# Robot-shaped WiFi camera with a moving head

**Who it is for**
- Families and small shops that watch a room by phone and don't want a camera that looks like one. It is a toy-like spaceman for desks, tables and low cabinets.
- We build small home electronics with our own tool room and hand-assembly lines.

**What it must do**
- Send full-HD video and sound over 2.4 GHz WiFi, talk back, and record to a microSD card (15 x 11 x 1 mm).
- Turn and tilt its head from the phone. From one spot it must see all round the room, and it must look up at least 45°.
- Turn half round in 6 s or less.
- Show a person 5 m away in the dark.
- Run day and night, and keep its aim between moves.
- Have a helmet visor that the owner flips by hand, clear of the picture when raised.
- Have arms that pose by hand. Visor and arms stay where they are put.
- Survive being picked up by the head.

**Limits**
- In any pose: 225 mm high, 120 mm wide, 120 mm deep.
- Mass: 300 g at most.
- Stands on a 10° slope in any pose.
- Supply: 5 V from a 2 A adapter with a micro-USB B plug (shell 6.9 x 1.85 mm). Average draw 3.5 W.
- Indoor use, IP20.

**Making and service**
- 50,000 a year.
- It should go together from groups that can be built side by side on hand lines.
- Returned cameras must open with a screwdriver as far as every circuit board.

The designer's answer:

## What the brief means in numbers

A 3.6 mm lens sees about 85°. To see all round, the head must therefore pan at least 360 - 85 = 275°. Half a turn in 6 s is 30°/s; I plan for 40°/s in pan and 30°/s in tilt.

I estimate the head at 105 g with its mass centre within 5 mm of the tilt axis. That asks 0.105 x 9.81 x 5 = 5 mN m, and the visor adds up to 3 when it is down. The drives are small. The harder problems are getting wires past a neck that turns almost fully, and fitting everything into a figure of about 200 mm.

## Electronics in the head, pan motor in the chest

The main board measures 52 x 53 mm. The torso is 43 mm wide inside at the waist, and the pan motor fills the chest, so the board doesn't fit there. It would also send the image sensor's fast signals through the neck. In the head, which is 78 x 82 mm outside, it stands right behind the lens. Only seven wires then cross the neck: two for power and five for the pan motor. A small power board with the USB socket stays in the lower back.

Hobby servos would be simple, but one that turns 180° leaves 360 - 180 - 85 = 95° blind. I choose two 24BYJ48 geared steppers: 5 V, 30 mN m, 64:1. Each drives its axis directly. Gear friction holds the aim with the coils off, so idle motors draw nothing. They have no encoders; each axis homes against a stop.

## The neck

The neck post is acetal, 9 mm thick, and both motor shafts are pressed into it. The sockets are 0.03 mm under the shaft diameter and 0.08 mm under the flats, so the joints add no backlash.

The post's drum stands on the pan plate and carries the head's weight, so the motor doesn't. With about 1.25 N on it, friction of 0.25 and a radius of 11 mm, it drags 3.4 mN m. Side loads go to two greased bores of 9.2 mm, one in the plate's collar and one in the torso's roof. A 12 mm keeper on the post sits about 0.5 mm under that roof. If someone lifts the camera by its head and the motor's shaft gives that far, the keeper takes the pull.

For the wires, a slip ring would allow endless turning, which nobody asked for, and adds sliding contacts. Wires straight up the middle are blocked by the motor shaft. Instead the harness lies in a loose coil on a disc of the post, inside a fence. It has about 1.6 turns at mid-pan, 2.1 at one stop and 1.1 at the other. It then rises in a channel of the post under a clamped cover. A finger on the drum meets a tooth on the plate at 175° each way.

## Tilt inside the helmet

The tilt motor can't stand on the neck: its can is 24 mm wide and the head's slot only 11.6 mm. So the motor turns with the head, and its shaft stays fixed in the post's hub. On the other side a 5 mm trunnion runs in the tilt saddle. The saddle, ABS with 2 mm walls, holds the motor and both tilt stops, at 10° down and 50° up, and is screwed into the rear shell.

## Face and visor

The lens looks through an open eye in a black polycarbonate window that passes infrared. Six 850 nm lamps sit unseen behind it. The light sensor can't see through that window, so it gets its own port: a clear light pipe in a black silicone sleeve that shuts out the lamps. A silicone ring closes the gap round the lens.

The visor is smoked polycarbonate and swings 75° about the ear axis, which is also the tilt axis. When it is up, its lower edge lies about 35 mm ahead of the axis and the lens front 37.2 mm, so the edge is behind the lens and out of the picture.

One greased O-ring in the right ear gives the friction: 13 N x 0.25 x 3.5 mm = 11 mN m. That is about four times what the visor's weight asks and about a third of what the tilt drive holds, so flipping the visor doesn't push the head off its count, as long as it isn't forced against its stops.

## Arms, legs and stance

Each arm turns on a flanged peg trapped between the torso halves, with an O-ring squeezed by a fifth. Elbows and knees are moulded fast, since posing needs only the shoulder.

Each leg is keyed onto a shelf in the torso and screwed there. Its halves close round a tongue on the boot. The sole pads reach 28.4 mm fore and aft. With the mass centre about 110 mm high and up to 5 mm off the middle, the camera tips at atan(23.4 / 110) = 12°.

## Where the shells split, and how they are made

At 50,000 a year, all plastic pieces are injection moulded. The shells are white ABS, with walls of 2 mm on head and torso, 1.6 mm on the limbs and 1.7 mm on the boots.

A head split into top and bottom would put a seam across the face. I split head and torso upright instead, through the ear, neck and shoulder axes. Each half then moulds half of every bore, and closing the torso traps the pivots of neck and arms. The cost is three slides in the head moulds: one in the rear shell's draws the back of the crown catch's barb, and two in the front shell's draw the card slot, from below, and the catch's eye, at the crown.

The neck post is drawn along the tilt axis, with a slide for its foot. Acetal suits it because it runs on ABS. Lens ring and sensor sleeve are pressed in silicone, and sole pads are die cut from adhesive rubber.

Bought parts are the motors, lens and holder with its switched infrared filter, 28 mm speaker, microphone, film antenna, light pipe, O-rings, ties and screws. Thirty-seven screws are one size, 2 x 6 mm. Four of 2.6 mm hold the motors.

## Assembly and service

Face, neck drive, arms and legs are separate groups. The pan motor is screwed to its plate and pressed into the bare post. The harness is laid in, the channel closed and both ties drawn. Then the saddle is hung on the trunnion and the tilt motor pressed into the hub, while the post can still be backed. The saddle goes into the rear shell, the leads are plugged, and the face closes the head with two screws and a crown catch. Legs and pan plate are screwed into the torso back, the arms are laid in, and the front closes over them with four screws.

For repair, two screws and the catch open the head, and four screws open the torso. The visor's stems lie in split bores and come free with the shells.

## Check against the brief

- **All-round view:** met; 350° of pan plus 85° of view.
- **Look up 45°:** met; 50°.
- **Half turn in 6 s:** to be tested; 4.5 s at 40°/s. The 30 mN m holds at 100 steps a second, and a stepper gives less when faster.
- **Full HD, sound, talk-back, WiFi, recording:** to be tested. Processor, sensor and radio aren't chosen, and the main board's lands must follow their data sheets.
- **5 m in the dark:** to be tested; I expect 6 m or more, but that is a guess until the image sensor is chosen and the lamps' light at 5 m is worked out for it.
- **Keeps its aim, day and night:** to be tested, with the heat in the closed head. A head that is blocked or forced loses its count until it homes again.
- **Visor clear of the picture:** met.
- **Visor and arms stay put:** to be tested; O-ring friction varies with grease and age.
- **Picked up by the head:** to be tested; the pull of up to 2.5 N comes first on the pan motor's pressed shaft, and on the keeper once the post has risen about 0.5 mm.
- **Size:** met; 200 mm high with the visor up, 104 mm wide, about 98 mm deep with the arms forward.
- **300 g:** met by estimate, 250 g; to be weighed.
- **10° slope:** 12° by estimate; to be tested.
- **5 V, 3.5 W average:** to be tested. The peak of 1.2 A is within the adapter's 2 A.
- **IP20:** met; the widest slot is 11.6 mm, under the 12.5 mm probe.
- **Micro-USB and microSD:** met; openings of 9 x 3.8 and 12.6 x 2.6 mm. The card goes in with the head tilted up, clear of the chest.
- **Built in groups:** met; face, neck drive, two arms and two legs can be built side by side.
- **50,000 a year:** not shown yet; the mould cycles and the hand time per camera must be worked out before the tools and lines are fixed.
- **Boards reached by screwdriver:** met; the pan motor lies in front of the power board's screws, so the pan plate's two screws come out first.

Two trade-offs remain. The head looks only 10° down: at 20° the post would run 3.3 mm into the main board, so this is no camera for a high shelf. And the visor is smoked, not opaque. It shades the face but is no privacy shutter, and when it is down at night it throws some infrared back into the lens.

design.py (build123d, millimetres) builds the pieces and their assembly, and ends with product, the parts list, where each made piece names the folder of its shop programs. Part 1 of 3:

FILE: design.py
"""Robot-shaped WiFi camera: a pan-tilt head with a flip visor on a moulded figure. It looks along +y."""

import functools
import math
from bisect import bisect
from itertools import accumulate

from build123d import *


SIDES = (1, -1)  # right, left
DRAFT = 1.0
BOSS_DRAFT, WELL_DRAFT, RIB_DRAFT, LEAST_DRAFT = 0.9, 0.7, 0.7, 0.6
SKIN_DRAFT = 1.5
PLAY, RUNNING_PLAY, LEAD_IN = 0.1, 0.15, 0.3  # play is on each side

# Thread-forming screws 2 x 6 and their bosses
SCREW_D, SCREW_LENGTH = 2.0, 6.0
PILOT_D, PILOT_DEPTH, CLEARANCE_D = 1.6, 5.4, 2.4
BOSS_D = 4.1
WELL_D, WELL_BOSS_D, WELL_FLOOR = 4.6, 7.0, 1.4
SPIGOT, SPIGOT_SEAT_D = 1.0, 4.3  # each boss nests in the foot of its well and locates the halves
MOTOR_SCREW_D, MOTOR_SCREW_PILOT_D, MOTOR_BOSS_D = 2.6, 2.1, 5.4  # of the same length

# Friction pivots, each with an O-ring between neck and bore. A shoulder's is squeezed by a fifth. The visor has one greased ring, in the right ear, squeezed by 13 %:
# 13 N at a friction of 0.25 give 0.011 N m, four times what the visor's weight asks and a third of what the tilt drive holds
EAR_RING_D, PEG_RING_D, RING_CORD = 7.0, 9.0, 1.5
EAR_NECK_D, EAR_BORE_D = 7.0, 9.6
PEG_NECK_D, PEG_BORE_D = 9.2, 11.6

# Geared stepper 24BYJ48
MOTOR_D, MOTOR_LENGTH, MOTOR_OFFSET = 24.0, 19.0, 7.0
MOTOR_EARS, EAR_THICK, EAR_WIDTH, EAR_HOLE_D = 31.0, 0.8, 6.0, 3.2
MOTOR_PILOT_D, MOTOR_PILOT_HEIGHT = 9.0, 1.5
SHAFT_D, SHAFT_FLATS, SHAFT_LENGTH, FLATS_LENGTH = 5.0, 3.0, 10.0, 6.0
SHAFT_PRESS, FLATS_PRESS, SHAFT_END_PLAY = 0.03, 0.08, 0.4  # the post's sockets are so much smaller than the shafts, and have no backlash
LEAD_COVER, LEAD_COVER_PROUD, LEAD_COVER_DROP = (14.6, 15.0), 3.0, 1.0  # width and length of the largest usual cover; the leads leave its outer face
PAN_MOTOR_TURN = 55.0  # the can lies toward the left of the chest, where the cover and its leads have room

# Axes
HEAD_Z, SHOULDER_Z = 157.0, 98.0
PAN_RANGE, TILT_RANGE, VISOR_RANGE, SHOULDER_RANGE = (-175, 175), (-10, 50), (0, 75), (-45, 70)
STOP_MARGIN = 0.1  # degrees from the end of a range to its stop
VISOR_DROOP, ARM_SWING = -4.0, 18.0

# Head, about its centre: a spheroid round the ear axis
HEAD_HALF_WIDTH, HEAD_R, HEAD_WALL = 39.2, 41.0, 2.0
LIP_HEIGHT, LIP_INSET = 1.5, 1.1
CATCH_Z, CATCH_TAB, CATCH_Y, BARB = 37.0, (10.4, 1.4), -3.4, (6.0, 1.7, 0.6)  # holds the crown shut; the tab's width and thickness, the barb's width, length and bite
HEAD_SCREW_X, HEAD_SCREW_Z, HEAD_JOINT_Y = 25.5, -19.0, 10.0
SLOT_WIDTH, SLOT_TOP, SLOT_CORNER, SLOT_FRONT = 11.6, -19.4, 3.5, 12.5
GRILLE_Z, GRILLE_HOLE_D, GRILLE_SQUASH = 16.0, 1.1, 0.92
GRILLE_RINGS = ((2.1, 3, 30), (4.7, 12, 0), (7.4, 12, 0), (9.4, 12, 15), (11.2, 12, 26))  # radius, holes, first angle
EAR_PAD_X, EAR_LAND_X, EAR_STEP_X, EAR_KEY_X = 34.2, 35.3, 37.2, 37.4
KEY_WIDTH, KEY_REACH = 2.0, 5.8

WINDOW = (36.6, 21.6)  # half axes of the oval
WINDOW_RIM, WINDOW_BACKING = (37.4, 23.4), (37.9, 25.0)
WINDOW_SINK, WINDOW_THICK, BACKING_INSET = 0.5, 1.5, 3.6
WINDOW_PEG_X, WINDOW_PEG_D = 27.0, 2.0
LAMP_OPENING_D, LENS_HOLE_D = 35.0, 12.0
BEZEL_D, BEZEL_LOBE_D, BEZEL_HEIGHT = 27.0, 6.8, 0.3  # round the lens, with a lobe above and one below; the lower holds the light sensor's port
NOTCH_X, NOTCH_Z, NOTCH_D = 17.0, -20.0, 1.5  # sound inlet on the left, reset hole on the right
CARD_SLOT, CARD_Y, NAIL_NOTCH = (12.6, 2.6), 15.7, (6.0, 3.4)  # for a microSD card, 11 x 1

# Visor and ear caps
VISOR_HALF_WIDTH, VISOR_R, VISOR_GAP, VISOR_EAR_GAP = 41.5, 43.2, 0.6, 0.3
VISOR_LOBE_R, VISOR_LOBE_X, VISOR_HALF_HEIGHT = 7.0, 40.8, 24.8
VISOR_EDGE = ((0, VISOR_LOBE_R), (7, 7.25), (20, 18), (33.3, VISOR_HALF_HEIGHT))  # the upper edge, seen along the ear axis
EAR_D, EAR_THICKNESS = 14.0, 1.3

# Inside the head
BOARD_THICK = 1.2
MAIN_BOARD_Y, LAMP_BOARD_Y = 15.0, 25.5  # front faces
MAIN_BOARD_OUTLINE = ((26, 19), (26, -12.3), (21.5, -14), (21.5, -25.5), (7.5, -34.4))  # right half
MAIN_BOARD_HOLES = ((21, 15), (-21, 15), (21, -9), (-21, -9))
BOARD_HOLE_D = 2.2
SOCKETS = {"power": (13.5, -21), "pan": (-13.6, -21), "tilt": (-11.6, 14.5), "speaker": (13, 15), "antenna": (15, 6.5),  # behind the main board, in its own x and y
           "lamp": (-3, 15), "filter": (-18.5, 5), "microphone": (11, -17)}  # in front of it
LAMP_SOCKET, LAMP_COUNT, LAMP_R = (0, 12.4), 6, 12.5
LAMP_BOARD_D, LAMP_BOARD_BORE, LAMP_BOARD_SCREWS, LAMP_BOARD_EAR = 35.0, 16.0, 42.0, 6.4
HOLDER, HOLDER_BARREL_D, HOLDER_HEIGHT, HOLDER_SCREWS = (24.0, 18.0, 7.5), 14.6, 13.0, 20.0  # M12 x 0.5 board mount
LENS_THREAD_D, LENS_D, LENS_FRONT_Y, LENS_LENGTH, LENS_HEAD = 12.0, 14.0, 37.2, 16.5, 4.5
LENS_RING_D, LENS_RING_LENGTH, LENS_RING_SQUEEZE, LENS_SEAT_Y, LENS_COLLAR_Y = 16.6, 3.4, 0.3, 38.0, 35.2
SENSOR_ROOM, SLEEVE_D, SLEEVE_NOSE_D, SLEEVE_SQUEEZE = (5.4, 5.2), 7.6, 4.8, 0.2  # the light sensor stands under the lens, in a sleeve that shuts out the lamps
PIPE_D, PIPE_LENGTH, PIPE_FLANGE = 3.0, 7.5, (4.0, 0.8)  # light pipe from the face to the sensor
MIC_D, MIC_THICK, MIC_Y = 4.0, 1.5, 22.5
SPEAKER_D, SPEAKER_SLOPE, SPEAKER_Y, SPEAKER_Z = 28.0, 23.0, -30.2, 15.7
TILT_MOTOR_X, CHEEK_X, SADDLE_WALL, SADDLE_Y = 12.3, 7.0, 2.0, -15.0
SADDLE_SCREWS = ((19, 22), (15, -22.5), (-15, -2))
CHEEK_Z, CHEEK_FRONT, GUSSET, GUSSET_X = (-7.0, 9.1), 5.5, 1.6, -18.0  # the trunnion's cheek, and the gussets along its lower and upper edge

# Neck post
POST_D, NECK_BORE_D = 9.0, 9.2
HUB_D, TRUNNION_D, HORN, HORN_STOP_Z = 10.0, 5.0, (6.0, 3.6, 10.0), 9.0
CHANNEL_WIDTH, POST_WEB = 3.4, (-1.4, 0.6)  # the right channel takes the harness, the left keeps the walls even
COVER_X, COVER_WIDTH, COVER_Z = 2.9, 4.6, (112.5, 144.0)  # the strip that closes the right channel
CLAMP_GAP, CLAMP_LENGTH = 1.0, 5.0  # under the cover's pad the wires' 2.7 mm2 fill four fifths of the channel
KEEPER_D, KEEPER_Z = 12.0, 112.3  # the keeper runs free under the torso's roof, and meets it only when the head is pulled
DRUM_D, DRUM_WALL, COLLAR_D = 24.4, 1.7, 13.0  # the drum's rim carries the head, and the plate's collar is the lower bearing
DISC_D, DISC_Z, DISC_THICK = 27.4, 106.3, 1.5  # carries the harness's loose turn over the pan stop
STOP_R, STOP_BITE, STOP_FLANK, STOP_HEIGHT, TOOTH_SHARE = 13.0, 0.55, 24.0, 5.0, 0.55  # tooth and finger bear over 2 N m; the tooth is of the weaker plastic
FENCE_D, FENCE_WALL, FENCE_NOTCH = 28.0, 1.2, 5.0  # keeps the loose turn on the disc
FENCE_TOP = ((-16, 106.6), (-10, 110.9), (10, 111.2), (16, 108))  # y and z, under the torso's roof
# The harness's loose turn is a coil that winds and unwinds with the pan; its first lap lies over its last. Rows: angle, radius, lift, outward slope
HARNESS_COIL = ((190, 9.2, 1.8, -0.4), (245, 8, 1.8, 0), (305, 8, 1.8, 0), (360, 8, 1.8, 0), (430, 7.4, 0.9, -0.1), (500, 7.2, 0, 0), (560, 8.2, 0, 0.2), (615, 10.3, 0, 0.2), (665, 11.5, 0, 0.1))
TIE_WIDTH, TIE_THICK, TIE_HEAD, NECK_TIE_Z, HARNESS_D = 1.8, 0.9, 3.0, 138.5, 2.1  # the harness as a tie squeezes it

# Torso. Rows: height, half width, depth behind, depth in front, fullness
TORSO_WALL = 2.0
TORSO = ((51, 20.5, 9, 10, 2.6), (57, 23.3, 13.3, 14.5, 2.6), (62, 24.3, 15.8, 17.8, 2.6), (67, 24.4, 16.8, 19.5, 2.6), (71.5, 23.6, 17.3, 20.7, 2.6),
         (78, 24.3, 17.9, 22.3, 2.6), (84.5, 25.6, 18.4, 23.6, 2.6), (90, 28.9, 18.7, 24, 2.5), (95, 30, 18.7, 24, 2.5), (102, 29.9, 18.5, 23, 2.5),
         (107.3, 28.1, 17.7, 20.5, 2.5), (111.7, 24.6, 14.6, 15.7, 2.5), (113.9, 20, 11, 11.2, 2.5), (115, 12, 7.2, 7.2, 2.5))
CROTCH_Z, CROTCH_HALF, GROIN_SLOPE, GROIN_DRAFT = 54.2, 7.5, 24.0, 3.0
BELT_Z, BELT_R, BELT_GROOVE, BELT_DEPTH = 63.4, 49.0, 1.1, 0.9
BUCKLE_Z, BUCKLE_D, BUCKLE_HEIGHT, DIMPLE_D = 64.0, 8.8, 1.4, 4.4  # in front
PLATE_HEIGHT, CHEST_HEIGHT, FLANK_HEIGHT, RIB_HEIGHT = 0.9, 1.2, 0.4, 0.6
SPINE = ((12, 113.2), (5.1, 109.8), (5.1, 90.6), (9.7, 85.7), (8.8, 63.5))  # right half
BELLY = ((4.6, 89.2), (9.6, 84.6), (8.8, 63.5))  # right half, in front
CHEST = ((4.5, 109.3), (4.5, 91.3), (11.5, 89.6), (20.5, 92), (26.2, 99.5), (24.5, 107), (19, 111.2), (10.5, 112.8))  # in front
FLANK = ((8.6, 88.2), (11.2, 84.8), (10.4, 67), (21, 71.8), (21.8, 84), (20.5, 89))  # the plate under the ribs, in front
SIDE_RIB_X, SIDE_RIB_Z, SIDE_RIB, SIDE_RIB_SLOPE = 15.9, (81, 77.2, 73.4), (7.6, 2.6), 12.0  # in front
TORSO_SCREWS = ((22.3, 109), (-22.3, 109), (18, 77.5), (-18, 77.5))
WAIST_JOINT_Y = -5.0  # the lower wells end behind the pan motor's can
USB_Z, USB_OPENING, USB_HEIGHT = 76.0, (9.0, 3.8), 5.0  # micro USB B: the plug's shell is 6.9 x 1.85, and its grip stops 1.3 short of the socket's mouth
POWER_BOARD, POWER_BOARD_THICK, POWER_BOARD_Y, POWER_BOARD_Z = (22.0, 19.0), 1.6, -12.9, 74.0
POWER_HOLES, POWER_SOCKET = ((6, 4.5), (-6, 4.5)), (0, -7.5)  # from the USB socket
SHOULDER_X, SHOULDER_D = 30.6, 14.0
SHOULDER_PAD_X, SHOULDER_LAND_X, SHOULDER_STEP_X = 26.3, 27.4, 29.3
PEG_FLANGE_D, PEG_FLANGE_THICK, LUG_WIDTH, LUG_REACH = 12.4, 2.6, 5.0, 8.2
PAN_MOTOR_Z, PAN_PLATE_THICK, PLATE_RIB_X, PLATE_RIB, PLATE_WING = 99.0, 2.0, 20.3, 1.3, 8.0
PLATE_SEAT_Y, PLATE_SCREW_Z, LUG_THICK, LUG_HALF = -2.5, 103.3, 1.8, 2.3  # the plate and the legs are screwed into the torso's back, each by lugs
TIE_POST_R, TIE_POST_ANGLE, TIE_POST_D, PLATE_TIE_Z = 18.7, 125.0, 3.6, 104.2
HIP_Z, HIP_SHELF, HIP_X = 62.0, 1.8, 9.8
HIP_KEY, HIP_HEAD, HIP_SCREW = (7.0, 7.0), (12.0, 2.0), (16.0, 68.4)

# Right arm, about the shoulder axis. Rows: inner edge x, z; outer edge x, z; depth behind, in front
LIMB_WALL = 1.6
UPPER_ARM = ((31.3, -4.2, 35.8, 3.9, 5.6, 5.6, 2.2), (31.2, -8, 41.8, -1.7, 7.8, 6.8, 2.3), (31.7, -12.7, 45.5, -9.5, 9, 6.6, 2.4),
             (32.7, -17.3, 45.2, -15.5, 9, 5.4, 2.5), (34, -20.3, 44, -18.4, 7.6, 4.1, 2.5), (34.6, -24.5, 43.6, -22.8, 7, 3.8, 2.5))
FOREARM = ((32.4, -20.6, 46.2, -18.7, 8.7, 5.4, 2.8), (30.8, -23.2, 47.7, -21.3, 9.6, 7.2, 2.8), (31.4, -30, 49, -29.5, 9.1, 9.2, 2.8),
           (31.9, -35.5, 50, -37.3, 8.3, 10.4, 2.8), (32.1, -39.6, 49.3, -43.3, 7.6, 10.6, 2.8), (32.6, -42.6, 47.2, -47.8, 6.7, 9.9, 2.8))
CUFF_CUTAWAY = 22.0
ARM_SCREWS = ((39.1, -8.6), (42.3, -30.6))
PANEL_DEPTH = 0.5
ARM_PLATE, ARM_PLATE_HALF = ((37.4, 2.2), (38.3, 2.5), (42.5, -1.4), (45.4, -6.2), (46.3, -9.8), (46.1, -12.6), (44.4, -13), (44.4, -9.6), (41, -2.4)), 2.8  # down the outside of the upper arm
TRIM_X, TRIM_Z, WRIST_TRIM_D, TRIM_THICK = 50.4, -38.5, 8.0, 1.3
TRIM_STEM_D, TRIM_PAD_X, TRIM_FLANGE_D = 3.2, 47.4, 5.2
# Right hand, about the wrist. Rows: place from back to front; top, bottom; width inward, outward; fullness
FIST = ((-5.6, -2.6, -5.4, 2.2, 2.4, 2.4), (-4.8, -0.7, -7.4, 4.6, 5.6, 2.8), (-2.8, -0.3, -9, 5.8, 6.9, 3), (-0.8, -0.2, -8.3, 5.1, 7, 3),
        (1.2, 0, -9, 5.8, 7, 3), (3.2, 0.7, -8, 5.1, 7, 3), (5.2, 1.5, -8.5, 5.7, 7, 3), (7.2, 2.3, -7.3, 5, 6.8, 3),
        (9.2, 3, -7.4, 5.5, 6.4, 3), (11.2, 3.1, -5.6, 4.6, 5.1, 2.8), (12.2, 0.6, -3, 2.2, 2.4, 2.4))
THUMB_AT, THUMB_D, THUMB_LENGTH = (10.2, -1.6), 4.4, 9.6
WRIST_NECK, WRIST_FLANGE = (4.0, 5.6), (8.4, 2.7, 1.6)

# Right leg, parted at LEG_X. Rows: rear edge y, z; front edge y, z; width inward, outward; fullness
LEG_X, BOOT_X = 19.5, 20.5
DECK_Z, DECK_SLOPE = 22.3, 11.0
THIGH = ((-10.5, 50.2, 7, 49.4, 9.2, 7.1, 3.2), (-9.7, 56, 7, 55.8, 9.2, 5.7, 3.2), (-8.4, HIP_Z - 0.5, 7, HIP_Z - 0.5, 9, 4.2, 3.2))
KNEE = ((-8.8, 45, 4, 45, 7, 5, 3.2), (-8.8, 49, 4, 49, 7, 5, 3.2), (-8.8, 53, 4, 53, 7, 5, 3.2))
SHIN = ((-18.3, DECK_Z - 18.3 * math.tan(math.radians(DECK_SLOPE)), 10, DECK_Z + 10 * math.tan(math.radians(DECK_SLOPE)), 12.6, 14.2, 3),
        (-20, 21, 12, 28.6, 14, 16, 3), (-17.5, 35, 11, 36.4, 13.2, 13.1, 3), (-15.5, 43, 9.7, 43, 12.7, 11.3, 3),
        (-13.3, 46.6, 7.8, 46, 12, 9.2, 3), (-11, 49.2, 5.6, 48.2, 10, 7, 3))
KNEE_TAB = (6.6, 7.8, 45.0, 51.0)  # width, front, bottom, top
ANKLE_Y, ANKLE_Z, ANKLE_D = -6.0, 28.7, 13.5
ANKLE_FACES = ((-15.8, 8.0), (15.6, 13.0))  # inner and outer disc: place and lean
ANKLE_TRIM_D, TRIM_PEG_LENGTH = 12.4, 5.0
KNEE_SCREW = (0.0, 42.4)
THIGH_SCREW = (-1.5, 55.5)
TONGUE, TONGUE_TOP, TONGUE_RIBS = (1.8, 14.0), 34.0, (7.0, 1.0)  # the ankle screw clamps the tongue between its well and a cross of ribs

# Boot. Rows: height, slope, half width, heel, toe
BOOT_WALL, BOOT_FULLNESS, PAD_THICK, SOLE_THICK, SOLE_INSET = 1.7, 3.0, 1.0, 2.0, 2.4
WELT = ((PAD_THICK, 0, 18.5, -29, 29), (12.9, -4, 18.2, -28.7, 28.7))
BOOT = ((PAD_THICK + 2, 0, 18, -28.5, 28.5), (7.5, -1, 17.9, -28.4, 28.4), (12, -2, 17.75, -28.25, 28.15), (15.9, 1.5, 17.4, -27.6, 26.3),
        (19, 5.5, 16.9, -26.4, 22.8), (21.2, 9, 16.2, -24.3, 18), (DECK_Z, DECK_SLOPE, 15.3, -21.8, 13))
SOLE_SCREW_Y, SOLE_JOINT_Z = (-16.0, 16.0), 9.6

ON_BASE = (Align.CENTER, Align.CENTER, Align.MIN)
BODY_FRAME = (Vector(1, 0, 0), Vector(0, 0, 1), Vector(0, 1, 0))  # across, up, and the way that the halves part
LEG_FRAME = (Vector(0, 1, 0), Vector(0, 0, 1), Vector(1, 0, 0))


def tan(degrees):
    return math.tan(math.radians(degrees))


def polar(radius, degrees):
    return radius * math.cos(math.radians(degrees)), radius * math.sin(math.radians(degrees))


def both_sides(half):
    """The symmetric outline of which these corners are the right half."""
    return [*half, *((-x, z) for x, z in reversed(half))]


def counterclockwise(corners):
    area = sum(p[0] * q[1] - p[1] * q[0] for p, q in zip(corners, [*corners[1:], corners[0]]))
    return list(corners if area > 0 else reversed(corners))


# Sculpted bodies


def arch(a, b, rise, fullness, draft):
    """A superelliptic arch from a to b that rises by the vector rise, and leans in from both feet by the draft."""
    middle, out, half = (a + b) / 2, (a - b).normalized(), (a - b).length / 2
    lean = min(tan(draft) * rise.length, 0.6 * half)
    turns = [k * math.pi / 400 for k in range(401)]
    heights = [abs(math.sin(t)) ** (2 / fullness) if 0 < k < 400 else 0 for k, t in enumerate(turns)]
    fine = [middle + out * ((half - lean * h) * math.copysign(abs(math.cos(t)) ** (2 / fullness), math.cos(t))) + rise * h for t, h in zip(turns, heights)]
    run = [0, *accumulate((q - p).length for p, q in zip(fine, fine[1:]))]
    spots = [(bisect(run, s := run[-1] * k / 12) - 1, s) for k in range(1, 12)]
    points = [a, *(fine[i] + (fine[i + 1] - fine[i]) * ((s - run[i]) / (run[i + 1] - run[i])) for i, s in spots), b]
    ways = [(rise * way - out * lean).normalized() * (run[-1] / 12) for way in (1, -1)]
    return Edge.make_spline(points, ways, parameters=list(range(13)), scale=False)


def even(rows, step):
    """Rows at even steps, on curves that pass through the given ones and never overshoot them."""
    gaps = [max(math.dist(a[:2], b[:2]), math.dist(a[2:4], b[2:4]), abs(a[4] - b[4])) for a, b in zip(rows, rows[1:])]
    rates = [[(v - u) / h for u, v in zip(a, b)] for a, b, h in zip(rows, rows[1:], gaps)]
    slopes = [rates[0], *([2 * p * q / (p + q) if p * q > 0 else 0 for p, q in zip(a, b)] for a, b in zip(rates, rates[1:])), rates[-1]]
    out, count = [], max(round(sum(gaps) / step), 3)
    for i in range(count + 1):
        s, k = i * sum(gaps) / count, 0
        while k < len(gaps) - 1 and s > gaps[k]:
            s, k = s - gaps[k], k + 1
        t, h = s / gaps[k], gaps[k]
        out.append([(1 + 2 * t) * (1 - t) ** 2 * a + t * (1 - t) ** 2 * h * p + t * t * (3 - 2 * t) * b + t * t * (t - 1) * h * q
                    for a, b, p, q in zip(rows[k], rows[k + 1], slopes[k], slopes[k + 1])])
    return out


def inset(rows, wall):
    """The rows of the room that a wall of that thickness leaves inside, with both ends closed."""
    out, last = [], len(rows) - 1
    for k, row in enumerate(rows):
        before, after = rows[max(k - 1, 0)], rows[min(k + 1, last)]
        a, b = Vector(row[:2]), Vector(row[2:4])
        step_a, step_b = Vector(after[:2]) - Vector(before[:2]), Vector(after[2:4]) - Vector(before[2:4])
        across = (b - a).normalized()
        along = Vector(-across.Y, across.X) * math.copysign(1, across.cross(step_a + step_b).Z)
        run = (step_a + step_b).dot(along) / 2
        slopes = [-step_a.dot(across) / step_a.dot(along), step_b.dot(across) / step_b.dot(along), (after[4] - before[4]) / run, (after[5] - before[5]) / run]
        mean = sum(slopes) / 4
        shift = wall * (1 if k == 0 else -1 if k == last else mean / math.hypot(1, mean))
        less = [wall * math.hypot(1, s) - s * shift for s in slopes]
        a, b = a + across * less[0] + along * shift, b - across * less[1] + along * shift
        out.append((a.X, a.Y, b.X, b.Y, row[4] - less[2], row[5] - less[3], row[6]))
    return tuple(out)


@functools.cache
def half_body(rows, side, wall=0.0, frame="body", step=1.6, end_lean=2.0):
    """That side's half of a smooth body through the rows; with a wall, the room inside it, which reaches past the parting."""
    across, up, way = BODY_FRAME if frame == "body" else LEG_FRAME
    laid, past = even(inset(rows, wall) if wall else rows, step), 0.3 + wall / 4
    places = [(across * r[0] + up * r[1], across * r[2] + up * r[3]) for r in laid]
    sections = []
    for k, (row, (a, b)) in enumerate(zip(laid, places)):
        onward = way.cross(b - a).normalized()
        onward *= math.copysign(1, onward.dot(places[-1][0] - places[0][0]))
        share = k / (len(laid) - 1)
        rising = way * side + onward * tan(2.0 * (1 - share) - end_lean * share ** 2)
        a, b = a - rising * past, b - rising * past
        sections.append(Wire([arch(a, b, rising * (row[5 if side > 0 else 4] + past), row[6], SKIN_DRAFT), Edge.make_line(b, a)]))
    return Solid.make_loft(sections).split(Plane(way * (-side * wall / 8), z_dir=way * side))


def slab(outline, side, frame="body", draft=DRAFT, start=0.0, reach=30.0, corner=0.0):
    """A drafted prism on an outline in the parting plane, that runs out on that side."""
    across, up, way = BODY_FRAME if frame == "body" else LEG_FRAME
    plane = Plane(way * side * start, x_dir=across, z_dir=way * side)
    corners = counterclockwise([(u, v * plane.y_dir.dot(up)) for u, v in outline])
    with BuildPart() as prism:
        with BuildSketch(plane) as sketch:
            Polygon(*corners, align=None)
            if corner:
                fillet(sketch.vertices(), corner)
        extrude(amount=reach - start, taper=draft)
    return prism.part


def span(u0, u1, v0, v1):
    return [(u0, v0), (u1, v0), (u1, v1), (u0, v1)]


def turned(profile, arc=360, centre=(0, 0, 0), seam=(0, 0, 1)):
    """A profile of (x, radius) corners, turned about an axis along x."""
    with BuildPart() as body:
        with BuildSketch(Plane(centre, x_dir=(1, 0, 0), z_dir=Vector(1, 0, 0).cross(Vector(seam)))):
            with BuildLine():
                Polyline(*profile, close=True)
            make_face()
        revolve(axis=Axis(centre, (1, 0, 0)), revolution_arc=arc)
    return body.part


def seam_lead_in(plane, diameter, length):
    """Bevels both edges of a bore that the seam splits, along the plane's z; the seam lies along its x."""
    reach = diameter / 2 + LEAD_IN
    with BuildPart() as bevel:
        with BuildSketch(plane):
            Polygon((reach, 0), (0, 2 * reach), (-reach, 0), (0, -2 * reach), align=None)
            Rectangle(2 * reach, diameter / 2, mode=Mode.INTERSECT)
        extrude(amount=length)
    return bevel.part


# Screw joints. A joint's plane lies on the top of its boss, with z toward the screw's head.


def bosses(joints, length, mode=Mode.ADD):
    with Locations(*(Location(j) * Rot(180, 0, 0) for j in joints)):
        Cone(BOSS_D / 2, BOSS_D / 2 + length * tan(BOSS_DRAFT), length, align=ON_BASE, mode=mode)


def pilot_holes(joints, depth=PILOT_DEPTH, diameter=PILOT_D):
    """Drafted, and of the pilot's size halfway down the thread."""
    mouth = diameter / 2 + PILOT_DEPTH / 2 * tan(DRAFT)
    with Locations(*(Location(j) * Rot(180, 0, 0) for j in joints)):
        Cone(mouth, mouth - depth * tan(DRAFT), depth, align=ON_BASE, mode=Mode.SUBTRACT)


def well_bosses(joints, length, mode=Mode.ADD):
    with Locations(*(Location(j) * Pos(0, 0, -SPIGOT) for j in joints)):
        Cone(WELL_BOSS_D / 2, WELL_BOSS_D / 2 + length * tan(BOSS_DRAFT), length, align=ON_BASE, mode=mode)


def wells(joints, length):
    with Locations(*(Location(j) * Pos(0, 0, WELL_FLOOR) for j in joints)):
        Cone(WELL_D / 2, WELL_D / 2 + length * tan(WELL_DRAFT), length, align=ON_BASE, mode=Mode.SUBTRACT)
    with Locations(*(Location(j) * Pos(0, 0, -SPIGOT) for j in joints)):
        Cylinder(SPIGOT_SEAT_D / 2, SPIGOT, align=ON_BASE, mode=Mode.SUBTRACT)
        Cone(SPIGOT_SEAT_D / 2 + LEAD_IN, SPIGOT_SEAT_D / 2, LEAD_IN, align=ON_BASE, mode=Mode.SUBTRACT)
        Cylinder(CLEARANCE_D / 2, SPIGOT + WELL_FLOOR, align=ON_BASE, mode=Mode.SUBTRACT)


def joints_along_y(places, y, way=-1):
    return [Plane((x, y, z), x_dir=(1, 0, 0), z_dir=(0, way, 0)) for x, z in places]


def screws_in(joints, grip):
    return [Location(j) * Pos(0, 0, grip) for j in joints]


HEAD_JOINTS = joints_along_y([(s * HEAD_SCREW_X, HEAD_SCREW_Z) for s in SIDES], HEAD_JOINT_Y - SPIGOT)
MAIN_BOARD_JOINTS = joints_along_y(MAIN_BOARD_HOLES, MAIN_BOARD_Y)
LAMP_BOARD_JOINTS = joints_along_y([(s * LAMP_BOARD_SCREWS / 2, 0) for s in SIDES], LAMP_BOARD_Y)
HOLDER_JOINTS = joints_along_y([(s * HOLDER_SCREWS / 2, 0) for s in SIDES], MAIN_BOARD_Y)
SADDLE_JOINTS = joints_along_y(SADDLE_SCREWS, SADDLE_Y, 1)
TILT_MOTOR_JOINTS = [Plane((TILT_MOTOR_X, -MOTOR_OFFSET, s * MOTOR_EARS / 2), z_dir=(1, 0, 0)) for s in SIDES]
TILT_BOSS_CORES = [Plane(joint.origin - (0, 3.7, 0), z_dir=joint.z_dir) for joint in TILT_MOTOR_JOINTS]
PAN_MOTOR_JOINTS = [Plane(Vector(s * MOTOR_EARS / 2, MOTOR_OFFSET).rotate(Axis.Z, PAN_MOTOR_TURN), z_dir=(0, 0, -1)) for s in SIDES]
PLATE_JOINTS = joints_along_y([(s * PLATE_RIB_X, PLATE_SCREW_Z) for s in SIDES], PLATE_SEAT_Y, 1)
HIP_JOINTS = joints_along_y([(s * HIP_SCREW[0], HIP_SCREW[1]) for s in SIDES], -HIP_HEAD[0] / 2, 1)
TORSO_JOINTS = joints_along_y(TORSO_SCREWS[:2], -SPIGOT) + joints_along_y(TORSO_SCREWS[2:], WAIST_JOINT_Y)
POWER_JOINTS = joints_along_y([(x, USB_Z + z) for x, z in POWER_HOLES], POWER_BOARD_Y, 1)
ARM_JOINTS = joints_along_y(ARM_SCREWS, -SPIGOT)
TONGUE_X = BOOT_X - LEG_X
TONGUE_HALF = TONGUE[0] / 2 - (ANKLE_Z - DECK_Z) * tan(LEAST_DRAFT)  # at the eye
ANKLE_JOINT = Plane((TONGUE_X + TONGUE_HALF + SPIGOT, ANKLE_Y, ANKLE_Z), z_dir=(1, 0, 0))
INNER_LEG_JOINTS = [Plane((-SPIGOT, *at), z_dir=(-1, 0, 0)) for at in (KNEE_SCREW, THIGH_SCREW)]
SOLE_JOINTS = [Plane((0, y, SOLE_JOINT_Z), z_dir=(0, 0, -1)) for y in SOLE_SCREW_Y]


# Head


@functools.cache
def spheroid(half_width, radius, side):
    """A spheroid about x, flat at its poles; its seam lies away from that side."""
    with BuildPart() as body:
        with BuildSketch(Plane((0, 0, 0), x_dir=(1, 0, 0), z_dir=(0, 0, -side))):
            Ellipse(half_width, radius)
            Rectangle(2 * half_width - 0.1, 2 * radius, align=(Align.CENTER, Align.MIN), mode=Mode.INTERSECT)
        revolve(axis=Axis.X)
    return body.part


def ball(depth, side):
    """The head's outer form, less that depth."""
    return spheroid(HEAD_HALF_WIDTH - depth, HEAD_R - depth, side)


@functools.cache
def oval_cone(half_x, half_z):
    """The cone from the head's centre through an oval on its face."""
    spread_x = half_x / (HEAD_R * math.sqrt(1 - (half_x / HEAD_HALF_WIDTH) ** 2))
    spread_z = half_z / math.sqrt(HEAD_R ** 2 - half_z ** 2)
    with BuildPart() as cone:
        for y in (4, HEAD_R + 3):
            with BuildSketch(Plane.XZ.offset(-y)):
                Ellipse(spread_x * y, spread_z * y)
        loft(ruled=True)
    return cone.part


@functools.cache
def ear_bores():
    """The pivot bores of the visor, with the O-ring's shoulder and the sectors that end the keys' travel."""
    swing = (VISOR_RANGE[1] - VISOR_RANGE[0]) / 2
    flank, tip, land = KEY_WIDTH / 2 + 0.02, 2 * KEY_REACH, EAR_NECK_D / 2 + RUNNING_PLAY
    corners = [Vector(flank, 2).rotate(Axis.Z, -swing), Vector(flank, tip).rotate(Axis.Z, -swing)]
    with BuildPart() as bores:
        add(turned([(EAR_PAD_X - 0.5, 0), (EAR_PAD_X - 0.5, land), (EAR_LAND_X, land), (EAR_LAND_X, EAR_BORE_D / 2), (HEAD_HALF_WIDTH + 1, EAR_BORE_D / 2), (HEAD_HALF_WIDTH + 1, 0)]))
        add(seam_lead_in(Plane((EAR_LAND_X, 0, 0), x_dir=(0, 0, 1), z_dir=(1, 0, 0)), EAR_BORE_D, EAR_KEY_X - EAR_LAND_X))
        with BuildSketch(Plane.YZ.offset(EAR_KEY_X - 0.2)):
            with PolarLocations(0, 2):
                Polygon(*both_sides([(c.X, c.Y) for c in corners]), align=None)
            Circle(KEY_REACH + 0.25, mode=Mode.INTERSECT)
        extrude(amount=HEAD_HALF_WIDTH + 1.2 - EAR_KEY_X)
        mirror(about=Plane.YZ)
    return bores.part


@functools.cache
def neck_slot(side):
    """The way of the neck post through the front (1) or rear (-1) shell."""
    if side < 0:
        return slab(span(-SLOT_WIDTH / 2, SLOT_WIDTH / 2, -HEAD_R - 8, SLOT_TOP), -1, draft=LEAST_DRAFT, start=-1, reach=HEAD_R, corner=SLOT_CORNER)
    with BuildPart() as notch:
        with BuildSketch(Plane.XY.offset(-HEAD_R - 2)) as sketch:
            half = SLOT_WIDTH / 2
            Polygon(*both_sides([(half, -LIP_HEIGHT - 1), (half - SLOT_FRONT * tan(DRAFT), SLOT_FRONT)]), align=None)
            fillet(sketch.vertices().group_by(Axis.Y)[-1], SLOT_CORNER)
        extrude(amount=9)
    return notch.part


def ear_pads(side):
    return [slab(span(s * EAR_PAD_X, s * (HEAD_HALF_WIDTH + 1), -7.4, 7.4), side, draft=-RIB_DRAFT, reach=20) for s in SIDES]


SPEAKER_PLANE = Plane((0, SPEAKER_Y, SPEAKER_Z), x_dir=(1, 0, 0), z_dir=(0, *polar(1, -SPEAKER_SLOPE)))


def make_head_rear():
    squash = math.cos(math.radians(SPEAKER_SLOPE))
    with BuildPart() as seat:  # ring rib of the speaker
        for y, grow in ((SPEAKER_Y + 9, 0), (-HEAD_R, 0.35)):
            with BuildSketch(Plane.XZ.offset(-y)), Locations((0, SPEAKER_Z)):
                Ellipse(SPEAKER_D / 2 + 1.3 + grow, SPEAKER_D / 2 * squash + 1.7 + grow)
        loft(ruled=True)
        split(bisect_by=SPEAKER_PLANE.offset(1), keep=Keep.BOTTOM)
        with BuildPart(mode=Mode.SUBTRACT):
            with BuildSketch(Plane.XZ), Locations((0, SPEAKER_Z)):
                Ellipse(SPEAKER_D / 2 + 0.2, SPEAKER_D / 2 * squash + 0.55)
            extrude(amount=HEAD_R)
            split(bisect_by=SPEAKER_PLANE)
        for y, grow in ((SPEAKER_Y + 9, 0.3), (-HEAD_R, 0)):
            with BuildSketch(Plane.XZ.offset(-y)), Locations((0, SPEAKER_Z)):
                Ellipse(SPEAKER_D / 2 - 1.4 + grow, (SPEAKER_D / 2 - 1.4) * squash + grow)
        loft(ruled=True, mode=Mode.SUBTRACT)
    width, length, bite = BARB
    with BuildPart() as fittings:
        with BuildSketch(Plane.YZ):  # barb of the crown's catch; its back leans too little to slip, and takes up the play
            Polygon((CATCH_Y, CATCH_Z), (CATCH_Y + bite * tan(18), CATCH_Z - bite), (CATCH_Y + 0.55, CATCH_Z - bite), (CATCH_Y + length, CATCH_Z + 0.2),
                    (CATCH_Y + length, HEAD_R), (CATCH_Y, HEAD_R), align=None)
        extrude(amount=width / 2, both=True)
        add([seat.part, *ear_pads(-1)])
        well_bosses(HEAD_JOINTS, 42)
        bosses(SADDLE_JOINTS, 26)
        add(ball(HEAD_WALL / 2, -1), mode=Mode.INTERSECT)
    with BuildPart() as shell:
        add(ball(0, -1))
        add(ball(HEAD_WALL, -1), mode=Mode.SUBTRACT)
        split(bisect_by=Plane.XZ)
        add(fittings.part)
        with BuildSketch(Plane.XZ):  # rebate for the front shell's lip
            Ellipse(HEAD_HALF_WIDTH - LIP_INSET + PLAY, HEAD_R - LIP_INSET + PLAY)
            Ellipse(HEAD_HALF_WIDTH - HEAD_WALL - 0.5, HEAD_R - HEAD_WALL - 0.5, mode=Mode.SUBTRACT)
            Rectangle(2 * HEAD_R, 15.2, mode=Mode.SUBTRACT)
        extrude(amount=LIP_HEIGHT + 0.2, mode=Mode.SUBTRACT)
        add([ear_bores(), neck_slot(-1)], mode=Mode.SUBTRACT)
        wells(HEAD_JOINTS, 42)
        for joint, depth in zip(SADDLE_JOINTS, (8, 9.5, 16)):
            pilot_holes([joint], depth)
        holes = [polar(r, first + k * 360 / count) for r, count, first in GRILLE_RINGS for k in range(count)]
        with BuildSketch(Plane.XZ.offset(HEAD_R)), Locations(*((x, GRILLE_Z + z * GRILLE_SQUASH) for x, z in holes)):
            Circle(GRILLE_HOLE_D / 2)
        extrude(amount=-14, mode=Mode.SUBTRACT)
    return shell.part


@functools.cache
def card_slot():
    with BuildPart() as slot:
        with BuildSketch(Plane.XY.offset(-HEAD_R - 2)), Locations((0, CARD_Y)):
            RectangleRounded(*CARD_SLOT, 0.5)
            RectangleRounded(*NAIL_NOTCH, 1.2, align=(Align.CENTER, Align.MIN))
        extrude(amount=10.5)
    return slot.part


@functools.cache
def catch_window():
    """The eye in the front shell's tab that the barb drops into."""
    with BuildPart() as eye:
        with Locations((0, CATCH_Y - 0.05, CATCH_Z + 0.2)):
            Box(BARB[0] + 0.4, BARB[1] + 0.6, CATCH_TAB[1] + 0.6, align=(Align.CENTER, Align.MIN, Align.MAX))
    return eye.part


def face_plug(oval, depth):
    """What lies in that oval of the face, down to that depth."""
    return oval_cone(*oval) - ball(depth, 1)


RESET_GUIDE = Plane((NOTCH_X, MAIN_BOARD_Y + 3.5, NOTCH_Z), z_dir=(0, 1, 0))  # a tube that leads a pin to the reset button


def make_head_front():
    floor = WINDOW_SINK + WINDOW_THICK + 0.05
    with BuildPart() as fittings:
        add(ear_pads(1))
        bosses(HEAD_JOINTS + MAIN_BOARD_JOINTS + LAMP_BOARD_JOINTS, 20)
        with Locations(Plane((-NOTCH_X, MIC_Y, NOTCH_Z), z_dir=(0, 1, 0))):  # microphone socket
            Cone(MIC_D / 2 + 1.1, MIC_D / 2 + 1.3, 12, align=ON_BASE)
        with Locations(RESET_GUIDE):
            Cone(NOTCH_D / 2 + 1.2, NOTCH_D / 2 + 1.4, 16, align=ON_BASE)
    with BuildPart() as tab:
        add(slab(span(-CATCH_TAB[0] / 2, CATCH_TAB[0] / 2, CATCH_Z - CATCH_TAB[1], CATCH_Z - 0.06), 1, draft=-RIB_DRAFT, start=CATCH_Y - 2, reach=20))
        add(ball(HEAD_WALL / 2, -1), mode=Mode.INTERSECT)
        add(catch_window(), mode=Mode.SUBTRACT)
    with BuildPart() as room:
        add(ball(HEAD_WALL, 1))
        add(face_plug(WINDOW_BACKING, BACKING_INSET), mode=Mode.SUBTRACT)
        add(fittings.part, mode=Mode.SUBTRACT)
    with BuildPart() as lip:
        with BuildSketch(Plane.XZ.offset(LIP_HEIGHT)):
            Ellipse(HEAD_HALF_WIDTH - LIP_INSET, HEAD_R - LIP_INSET)
        extrude(amount=-LIP_HEIGHT - 7)
        for y, depth in ((-LIP_HEIGHT, 0.1), (7, 0.25)):
            with BuildSketch(Plane.XZ.offset(-y)):
                Ellipse(HEAD_HALF_WIDTH - HEAD_WALL - depth, HEAD_R - HEAD_WALL - depth)
        loft(ruled=True, mode=Mode.SUBTRACT)
        add(slab(span(-HEAD_R, HEAD_R, -8.1, 8.1), 1, start=-2, reach=8, draft=4), mode=Mode.SUBTRACT)
    with BuildPart() as shell:
        add(ball(0, 1))
        split(bisect_by=Plane.XZ, keep=Keep.BOTTOM)
        add(room.part, mode=Mode.SUBTRACT)
        add([lip.part, tab.part])
        add(face_plug(WINDOW_RIM, WINDOW_SINK), mode=Mode.SUBTRACT)
        add(face_plug(WINDOW, floor), mode=Mode.SUBTRACT)
        add([ear_bores(), neck_slot(1), card_slot()], mode=Mode.SUBTRACT)
        with BuildSketch(Plane.XZ.offset(-MAIN_BOARD_Y)):
            Circle(LAMP_OPENING_D / 2)
            with Locations(*((s * NOTCH_X, NOTCH_Z) for s in SIDES)):
                Circle(NOTCH_D / 2)
            with Locations(*((s * WINDOW_PEG_X, 0) for s in SIDES)):
                Circle(WINDOW_PEG_D / 2 + 0.08)
        extrude(amount=-HEAD_R, mode=Mode.SUBTRACT)
        with Locations(Plane((-NOTCH_X, MIC_Y, NOTCH_Z), z_dir=(0, 1, 0))):
            Cylinder(MIC_D / 2 + 0.05, MIC_THICK, align=ON_BASE, mode=Mode.SUBTRACT)
            Cone(MIC_D / 2 - 0.3, NOTCH_D / 2 + 0.2, MIC_THICK + 2, align=ON_BASE, mode=Mode.SUBTRACT)
        with Locations(RESET_GUIDE):
            Cone(NOTCH_D / 2 + 0.15, NOTCH_D / 2 + 0.03, 8, align=ON_BASE, mode=Mode.SUBTRACT)
        pilot_holes(HEAD_JOINTS, 11)
        pilot_holes(MAIN_BOARD_JOINTS, 10.5)
        pilot_holes(LAMP_BOARD_JOINTS)
    return shell.part


SENSOR_AXIS = Plane((0, LAMP_BOARD_Y, -LAMP_R), x_dir=(1, 0, 0), z_dir=(0, 1, 0))


def make_face_window():
    half_x, half_z = WINDOW
    with BuildPart() as fittings:  # collar for the lens ring, seat of the sensor's sleeve and two locating pegs
        with Locations(Plane((0, LENS_COLLAR_Y, 0), z_dir=(0, 1, 0))):
            Cone(LENS_RING_D / 2 + 1.15, LENS_RING_D / 2 + 1.25, 7, align=ON_BASE)
        with Locations(SENSOR_AXIS.offset(LENS_COLLAR_Y - LAMP_BOARD_Y)):
            Cone(SLEEVE_D / 2 - 0.1, SLEEVE_D / 2, 5, align=ON_BASE)
        with Locations(*joints_along_y([(s * WINDOW_PEG_X, 0) for s in SIDES], 23.5, 1)):
            Cone(WINDOW_PEG_D / 2 - 0.05, WINDOW_PEG_D / 2 + 0.05, 8, align=ON_BASE)
    with BuildPart() as room:
        add(ball(WINDOW_SINK + WINDOW_THICK, 1))
        add(fittings.part, mode=Mode.SUBTRACT)
    with BuildPart() as bezel:
        with BuildSketch(Plane.XZ.offset(-LENS_COLLAR_Y)):
            Circle(BEZEL_D / 2)
            SlotCenterToCenter(2 * LAMP_R, BEZEL_LOBE_D, rotation=90)
        extrude(amount=-8)
        add(ball(WINDOW_SINK - BEZEL_HEIGHT, 1), mode=Mode.INTERSECT)
    with BuildPart() as window:
        add(ball(WINDOW_SINK, 1))
        add(oval_cone(half_x - 0.06, half_z - 0.12), mode=Mode.INTERSECT)
        with BuildSketch(Plane.XZ):
            Ellipse(half_x - 0.75, half_z - 0.75)
        extrude(amount=-HEAD_R, mode=Mode.INTERSECT)
        add(bezel.part)
        add(room.part, mode=Mode.SUBTRACT)
        with BuildSketch(Plane.XY):  # seat of the lens ring and the flared eye
            with BuildLine():
                Polyline((0, LENS_SEAT_Y - 3), (LENS_RING_D / 2, LENS_SEAT_Y - 3), (LENS_RING_D / 2, LENS_SEAT_Y), (LENS_HOLE_D / 2, LENS_SEAT_Y),
                         (LENS_HOLE_D / 2, LENS_SEAT_Y + 0.8), (LENS_HOLE_D / 2 + 2.2, LENS_SEAT_Y + 3), (0, LENS_SEAT_Y + 3), close=True)
            make_face()
        revolve(axis=Axis.Y, mode=Mode.SUBTRACT)
        with Locations(SENSOR_AXIS.offset(LENS_COLLAR_Y - LAMP_BOARD_Y)):  # port of the light sensor
            Cone(SLEEVE_NOSE_D / 2 + 0.06, SLEEVE_NOSE_D / 2, 6, align=ON_BASE, mode=Mode.SUBTRACT)
    return window.part


KEY_ANGLE = (VISOR_RANGE[1] - VISOR_RANGE[0]) / 2 + VISOR_DROOP  # forward of upright, on the visor


def keyed_section(plane, play, turn=0.0):
    with BuildSketch(plane) as section:
        Circle(EAR_BORE_D / 2 - RUNNING_PLAY + play)
        Rectangle(KEY_WIDTH + 2 * play, 3 * KEY_REACH, rotation=turn)
        Circle(KEY_REACH + play, mode=Mode.INTERSECT)
    return section.sketch


def make_visor():
    with BuildPart() as visor:
        add(spheroid(VISOR_HALF_WIDTH, VISOR_R, 1))
        with BuildSketch(Plane.YZ) as side_view:
            edge = [*VISOR_EDGE, (VISOR_R + 2, VISOR_HALF_HEIGHT)]
            Polygon(*((y, -z) for y, z in edge), *reversed(edge), align=None)
            for (y, _), radius in zip(VISOR_EDGE[1:3], (8, 40)):
                fillet([v for v in side_view.vertices() if abs(v.X - y) < 0.01], radius)
            Circle(VISOR_LOBE_R)
        extrude(amount=VISOR_LOBE_X, both=True, mode=Mode.INTERSECT)
        extrude(keyed_section(Plane.YZ, PLAY, -KEY_ANGLE), amount=VISOR_R, both=True, mode=Mode.SUBTRACT)
        add(spheroid(HEAD_HALF_WIDTH + VISOR_EAR_GAP, HEAD_R + VISOR_GAP, 1), mode=Mode.SUBTRACT)
        inner = HEAD_HALF_WIDTH + VISOR_EAR_GAP + 0.05
        with BuildSketch():  # behind the pivot the lobes are flat inside, with draft
            Polygon(*both_sides([(inner + 10 * tan(0.7), -10), (inner, 0)]), align=None)
        extrude(amount=12, both=True, mode=Mode.SUBTRACT)
    return visor.part


def make_ear_cap():
    """Axis along z, from the face that lies on the visor; the keys lie along y."""
    step, tip, lean = EAR_STEP_X - VISOR_LOBE_X, EAR_PAD_X - LEAD_IN - VISOR_LOBE_X, tan(RIB_DRAFT)
    journal, neck = EAR_BORE_D / 2 - RUNNING_PLAY, EAR_NECK_D / 2 + RING_CORD / 2 * lean
    with BuildPart() as cap:
        with BuildSketch(Plane.XZ):
            with BuildLine():
                Polyline((EAR_D / 2, 0.6), (EAR_D / 2, 0), (journal, 0), (journal + step * lean, step + LEAD_IN), (journal - LEAD_IN, step), (neck, step),
                         (neck + (tip - step) * lean, tip + LEAD_IN), (neck - LEAD_IN, tip), (2.4, tip), (2.3, -0.1), (0, -0.1), (0, EAR_THICKNESS), (EAR_D / 2 - 3, EAR_THICKNESS))
                TangentArc((EAR_D / 2 - 3, EAR_THICKNESS), (EAR_D / 2, 0.6), tangent=(1, 0))
            make_face()
        revolve(axis=Axis.Z)
        with BuildSketch(), PolarLocations(EAR_NECK_D / 2, 2, start_angle=90):
            Rectangle(KEY_REACH - EAR_NECK_D / 2 - 0.1, KEY_WIDTH, align=(Align.MIN, Align.CENTER))
        extrude(amount=VISOR_LOBE_X - EAR_KEY_X - 0.1, dir=(0, 0, -1), taper=RIB_DRAFT)
    return cap.part


def make_lens_ring():
    """Axis along z, from its seat in the window. It is squeezed by a fifth between collar and lens, and the lens can slide in it with the focus.."""
    bore = LENS_D / 2 - LENS_RING_SQUEEZE
    with BuildPart() as ring:
        with BuildSketch(Plane.XZ):
            with BuildLine():
                Polyline((bore, 0), (LENS_RING_D / 2, 0), (LENS_RING_D / 2, LENS_RING_LENGTH), (LENS_D / 2 + LEAD_IN, LENS_RING_LENGTH), (bore, LENS_RING_LENGTH - 1), close=True)
            make_face()
        revolve(axis=Axis.Z)
    return ring.part


def make_sensor_sleeve():
    """Axis along z, from the infrared board. It caps the light sensor, grips the light pipe and lines the port, so that no light of the lamps gets in.."""
    room_d, room = SENSOR_ROOM
    shoulder, step = LENS_COLLAR_Y - LAMP_BOARD_Y + SLEEVE_SQUEEZE, room + PIPE_FLANGE[1]
    tip, bore = room + PIPE_LENGTH - 0.2, (PIPE_D - SLEEVE_SQUEEZE) / 2
    with BuildPart() as sleeve:
        with BuildSketch(Plane.XZ):
            with BuildLine():
                Polyline((room_d / 2 + LEAD_IN, 0), (SLEEVE_D / 2, 0), (SLEEVE_D / 2 - 0.1, shoulder), (SLEEVE_NOSE_D / 2, shoulder), (SLEEVE_NOSE_D / 2, tip - LEAD_IN), (SLEEVE_NOSE_D / 2 - LEAD_IN, tip),
                         (bore, tip), (bore, step), (room_d / 2 - 0.1, step), (room_d / 2, LEAD_IN), close=True)
            make_face()
        revolve(axis=Axis.Z)
    return sleeve.part

def make_tilt_saddle():
    """Carries the tilt motor, the trunnion's bearing and both tilt stops. A wall ties the two cheeks together, and its edge is one of the stops.."""
    front, ear = SADDLE_Y + SADDLE_WALL, MOTOR_EARS / 2
    up, down = math.radians(TILT_RANGE[1] + STOP_MARGIN), math.radians(-TILT_RANGE[0] + STOP_MARGIN)
    web_edge = (POST_D / 2 + front * math.cos(up)) / math.sin(up)
    stop_y = -HORN_STOP_Z * math.tan(down) - HORN[1] / 2 / math.cos(down)
    cheek, (low, high) = TILT_MOTOR_X - SADDLE_WALL, CHEEK_Z
    with BuildPart() as saddle:
        with BuildSketch(Plane.XZ.offset(-front)) as web:
            Polygon((GUSSET_X - 0.5, low - 0.6), (-CHEEK_X + 0.6, low - 0.6), (-CHEEK_X + 0.6, web_edge), (CHEEK_X - 0.6, web_edge), (CHEEK_X - 0.6, -22), (10, -26),
                    (18.5, -26), (18.5, -19.3), (TILT_MOTOR_X, -19.3), (TILT_MOTOR_X, 19.3), (17, 19.3), (17, 18.6), (22.4, 18.6), (22.4, 25.4), (12, 25.4),
                    (CHEEK_X - 0.6, 20), (-2, 11), (GUSSET_X - 0.5, 11), align=None)
            with Locations(*SADDLE_SCREWS):
                Circle(CLEARANCE_D / 2, mode=Mode.SUBTRACT)
        extrude(amount=SADDLE_WALL)
        with BuildPart():
            add(slab(span(GUSSET_X, -CHEEK_X + 0.1, low, high), 1, draft=LEAST_DRAFT, start=front, reach=CHEEK_FRONT))
            add(slab(span(GUSSET_X - 1, -CHEEK_X - SADDLE_WALL - 0.1, low + GUSSET, high - GUSSET), 1, draft=-LEAST_DRAFT, start=front, reach=CHEEK_FRONT), mode=Mode.SUBTRACT)
            with BuildSketch():
                Polygon((GUSSET_X - 1, front - 1), (-CHEEK_X - SADDLE_WALL - 0.4, CHEEK_FRONT), (GUSSET_X - 1, CHEEK_FRONT), align=None)
            extrude(amount=high + 1, both=True, mode=Mode.SUBTRACT)
        with BuildPart():
            add(slab(span(cheek - 0.1, TILT_MOTOR_X + 1, -ear - 3.2, ear + 3.2), 1, draft=LEAST_DRAFT, start=front, reach=CHEEK_FRONT))
            split(bisect_by=Plane.YZ.offset(TILT_MOTOR_X), keep=Keep.BOTTOM)
            with BuildSketch(Plane.YZ):
                Circle(MOTOR_PILOT_D / 2 + PLAY)
                Polygon((0, -MOTOR_PILOT_D / 2 - PLAY), (8, -MOTOR_PILOT_D / 2 - 0.4), (8, MOTOR_PILOT_D / 2 + 0.4), (0, MOTOR_PILOT_D / 2 + PLAY), align=None)
                for s in SIDES:
                    with BuildLine():
                        Polyline((-3.5, s * (ear + 3.5)), (6, s * 8), (6, s * (ear + 3.5)), close=True)
                    make_face()
            extrude(amount=20, mode=Mode.SUBTRACT)
        for s in SIDES:
            add(slab(span(CHEEK_X, cheek + 0.5, s * ear - MOTOR_BOSS_D / 2, s * ear + MOTOR_BOSS_D / 2), 1, draft=LEAST_DRAFT, start=front, reach=MOTOR_BOSS_D / 2 - MOTOR_OFFSET))
        add(slab(span(-CHEEK_X - 1, cheek + 1, HORN_STOP_Z - 2, high), 1, draft=LEAST_DRAFT, start=front, reach=stop_y))
        pilot_holes(TILT_MOTOR_JOINTS + TILT_BOSS_CORES, diameter=MOTOR_SCREW_PILOT_D)
        with Locations(Plane.YZ.offset(-CHEEK_X + 0.5)):
            Cylinder(TRUNNION_D / 2 + RUNNING_PLAY, 4, align=(Align.CENTER, Align.CENTER, Align.MAX), mode=Mode.SUBTRACT)
    return saddle.part


def flatted(plane, grow=0.0):
    """The section of a socket that grips a stepper's shaft, its flats facing along the plane's x."""
    with BuildSketch(plane) as section:
        Circle((SHAFT_D - SHAFT_PRESS) / 2 + grow)
        Rectangle(SHAFT_FLATS - FLATS_PRESS + 2 * grow, 2 * SHAFT_D, mode=Mode.INTERSECT)
    return section.sketch


def shaft_socket(mouth):
    """A press fit for a stepper's shaft, along the plane's z, with its lead-in."""
    with BuildPart() as socket:
        loft([flatted(mouth, LEAD_IN), flatted(mouth.offset(2 * LEAD_IN)), flatted(mouth.offset(FLATS_LENGTH))], ruled=True)
    return socket.part


THRUST_Z = PAN_MOTOR_Z + PAN_PLATE_THICK


@functools.cache
def pan_socket():
    """Takes the pan motor's shaft, in the foot of the post."""
    mouth = PAN_MOTOR_Z + SHAFT_LENGTH - FLATS_LENGTH + SHAFT_END_PLAY
    with BuildPart() as socket:
        with Locations((0, 0, THRUST_Z - HEAD_Z)):
            Cone(SHAFT_D / 2 + 0.5, SHAFT_D / 2 + 0.35, mouth - THRUST_Z, align=ON_BASE)
        add(shaft_socket(Plane.XY.offset(mouth - HEAD_Z)))
    return socket.part


def stop_tooth(share, lean, inward, outward):
    """A tooth of the pan stop on the y axis, with its share of the turn that the range leaves, from so far inside the contact to so far outside; it points inward if its flanks lean outward."""
    half = (180 - PAN_RANGE[1] - STOP_MARGIN) * share
    x, y = polar(STOP_R, 90 - half)
    return both_sides([(x + run * tan(half + lean), y + run) for run in (-inward, outward)])


def post_channel(side, width, bottom, top, floor, draft=DRAFT):
    """An open channel in that side of the post, between two heights over the table."""
    return slab(span(-width / 2, width / 2, bottom - HEAD_Z, top - HEAD_Z), side, "leg", -draft, floor, KEEPER_D)


def make_neck_post():
    """About the head's centre."""
    foot, disc, keeper = THRUST_Z - HEAD_Z, DISC_Z - HEAD_Z, KEEPER_Z - HEAD_Z
    hub_end, shoulder = TILT_MOTOR_X - SHAFT_LENGTH + FLATS_LENGTH - SHAFT_END_PLAY, -CHEEK_X + 0.25
    socket_top, under_hub, drum = PAN_MOTOR_Z + SHAFT_LENGTH + 1.4, HEAD_Z - HUB_D / 2 - 0.5, DRUM_D / 2
    with BuildPart() as post:
        with BuildSketch(Plane.YZ):
            with BuildLine():
                Polyline((0, foot), (POST_D / 2 - LEAD_IN, foot), (POST_D / 2 - 0.02, foot + LEAD_IN), (POST_D / 2 + 0.03, disc), (drum - DRUM_WALL - 0.1, disc), (drum - DRUM_WALL, foot),
                         (drum - 0.7, foot), (drum, foot + 0.2), (drum, disc), (DISC_D / 2, disc + 0.05), (DISC_D / 2, disc + DISC_THICK - 0.2), (POST_D / 2, disc + DISC_THICK),
                         (POST_D / 2, keeper - 1.4), (KEEPER_D / 2, keeper - 1.3), (KEEPER_D / 2, keeper - 0.05), (POST_D / 2, keeper), (POST_D / 2, 0), (0, 0), close=True)
            make_face()
        revolve(axis=Axis.Z)
        with BuildSketch(Plane.XY.offset(foot + 0.3)):  # finger of the pan stop: a rib down the back of the drum
            Polygon(*stop_tooth(1 - TOOTH_SHARE, -STOP_FLANK, STOP_R - drum + 0.5, STOP_BITE), align=None, rotation=180)
        extrude(amount=disc - foot)
        add(turned([(-CHEEK_X - SADDLE_WALL, 0), (-CHEEK_X - SADDLE_WALL, TRUNNION_D / 2 - 0.3), (-CHEEK_X - SADDLE_WALL + 0.3, TRUNNION_D / 2), (shoulder, TRUNNION_D / 2),
                    (shoulder, HUB_D / 2 - 0.12), (0, HUB_D / 2), (hub_end, HUB_D / 2 - 0.14), (hub_end, 0)], seam=(0, 0, -1)))
        Box(*HORN, align=ON_BASE)
        add([post_channel(1, CHANNEL_WIDTH - 0.2, DISC_Z + DISC_THICK + 0.1, socket_top + 1, SHAFT_FLATS / 2 + 1.1, 0),  # shallow beside the socket
             post_channel(1, CHANNEL_WIDTH, socket_top, under_hub, POST_WEB[1]),
             post_channel(1, COVER_WIDTH, *COVER_Z, COVER_X)], mode=Mode.SUBTRACT)
        for bottom, top in ((socket_top, KEEPER_Z), (TORSO[-1][0] + 0.3, under_hub)):  # the journal stays whole
            add(post_channel(-1, CHANNEL_WIDTH, bottom, top, -POST_WEB[0]), mode=Mode.SUBTRACT)
        add([pan_socket(), shaft_socket(Plane((hub_end, 0, 0), x_dir=(0, 0, 1), z_dir=(-1, 0, 0)))], mode=Mode.SUBTRACT)
        with Locations(Plane.YZ.offset(-CHEEK_X - SADDLE_WALL)):
            Cone(1.35, 1.25, CHEEK_X + SADDLE_WALL + 0.5, align=ON_BASE, mode=Mode.SUBTRACT)
    return post.part


def make_neck_cover():
    """Closes the harness's channel and makes the journal round. The neck's tie draws its pad down on the wires.."""
    bottom, top = COVER_Z
    pad, ramp = POST_WEB[1] + CLAMP_GAP, 1.5
    with BuildPart() as cover:
        with BuildSketch(Plane.XY.offset(bottom + PLAY)):
            Circle(POST_D / 2)
            with Locations((COVER_X, 0)):
                Rectangle(POST_D, COVER_WIDTH - PLAY, align=(Align.MIN, Align.CENTER), mode=Mode.INTERSECT)
        extrude(amount=top - bottom - 2 * PLAY)
        with BuildSketch(Plane.XZ), Locations((0, NECK_TIE_Z)):
            Polygon((COVER_X, -CLAMP_LENGTH / 2 - ramp), (COVER_X, CLAMP_LENGTH / 2 + ramp), (pad, CLAMP_LENGTH / 2), (pad, -CLAMP_LENGTH / 2), align=None)
        extrude(amount=CHANNEL_WIDTH / 2 - PLAY, both=True)
    return cover.part


TIE_POST = polar(TIE_POST_R, TIE_POST_ANGLE)
NOTCH_ANGLE = TIE_POST_ANGLE + 22  # where the harness comes in over the fence
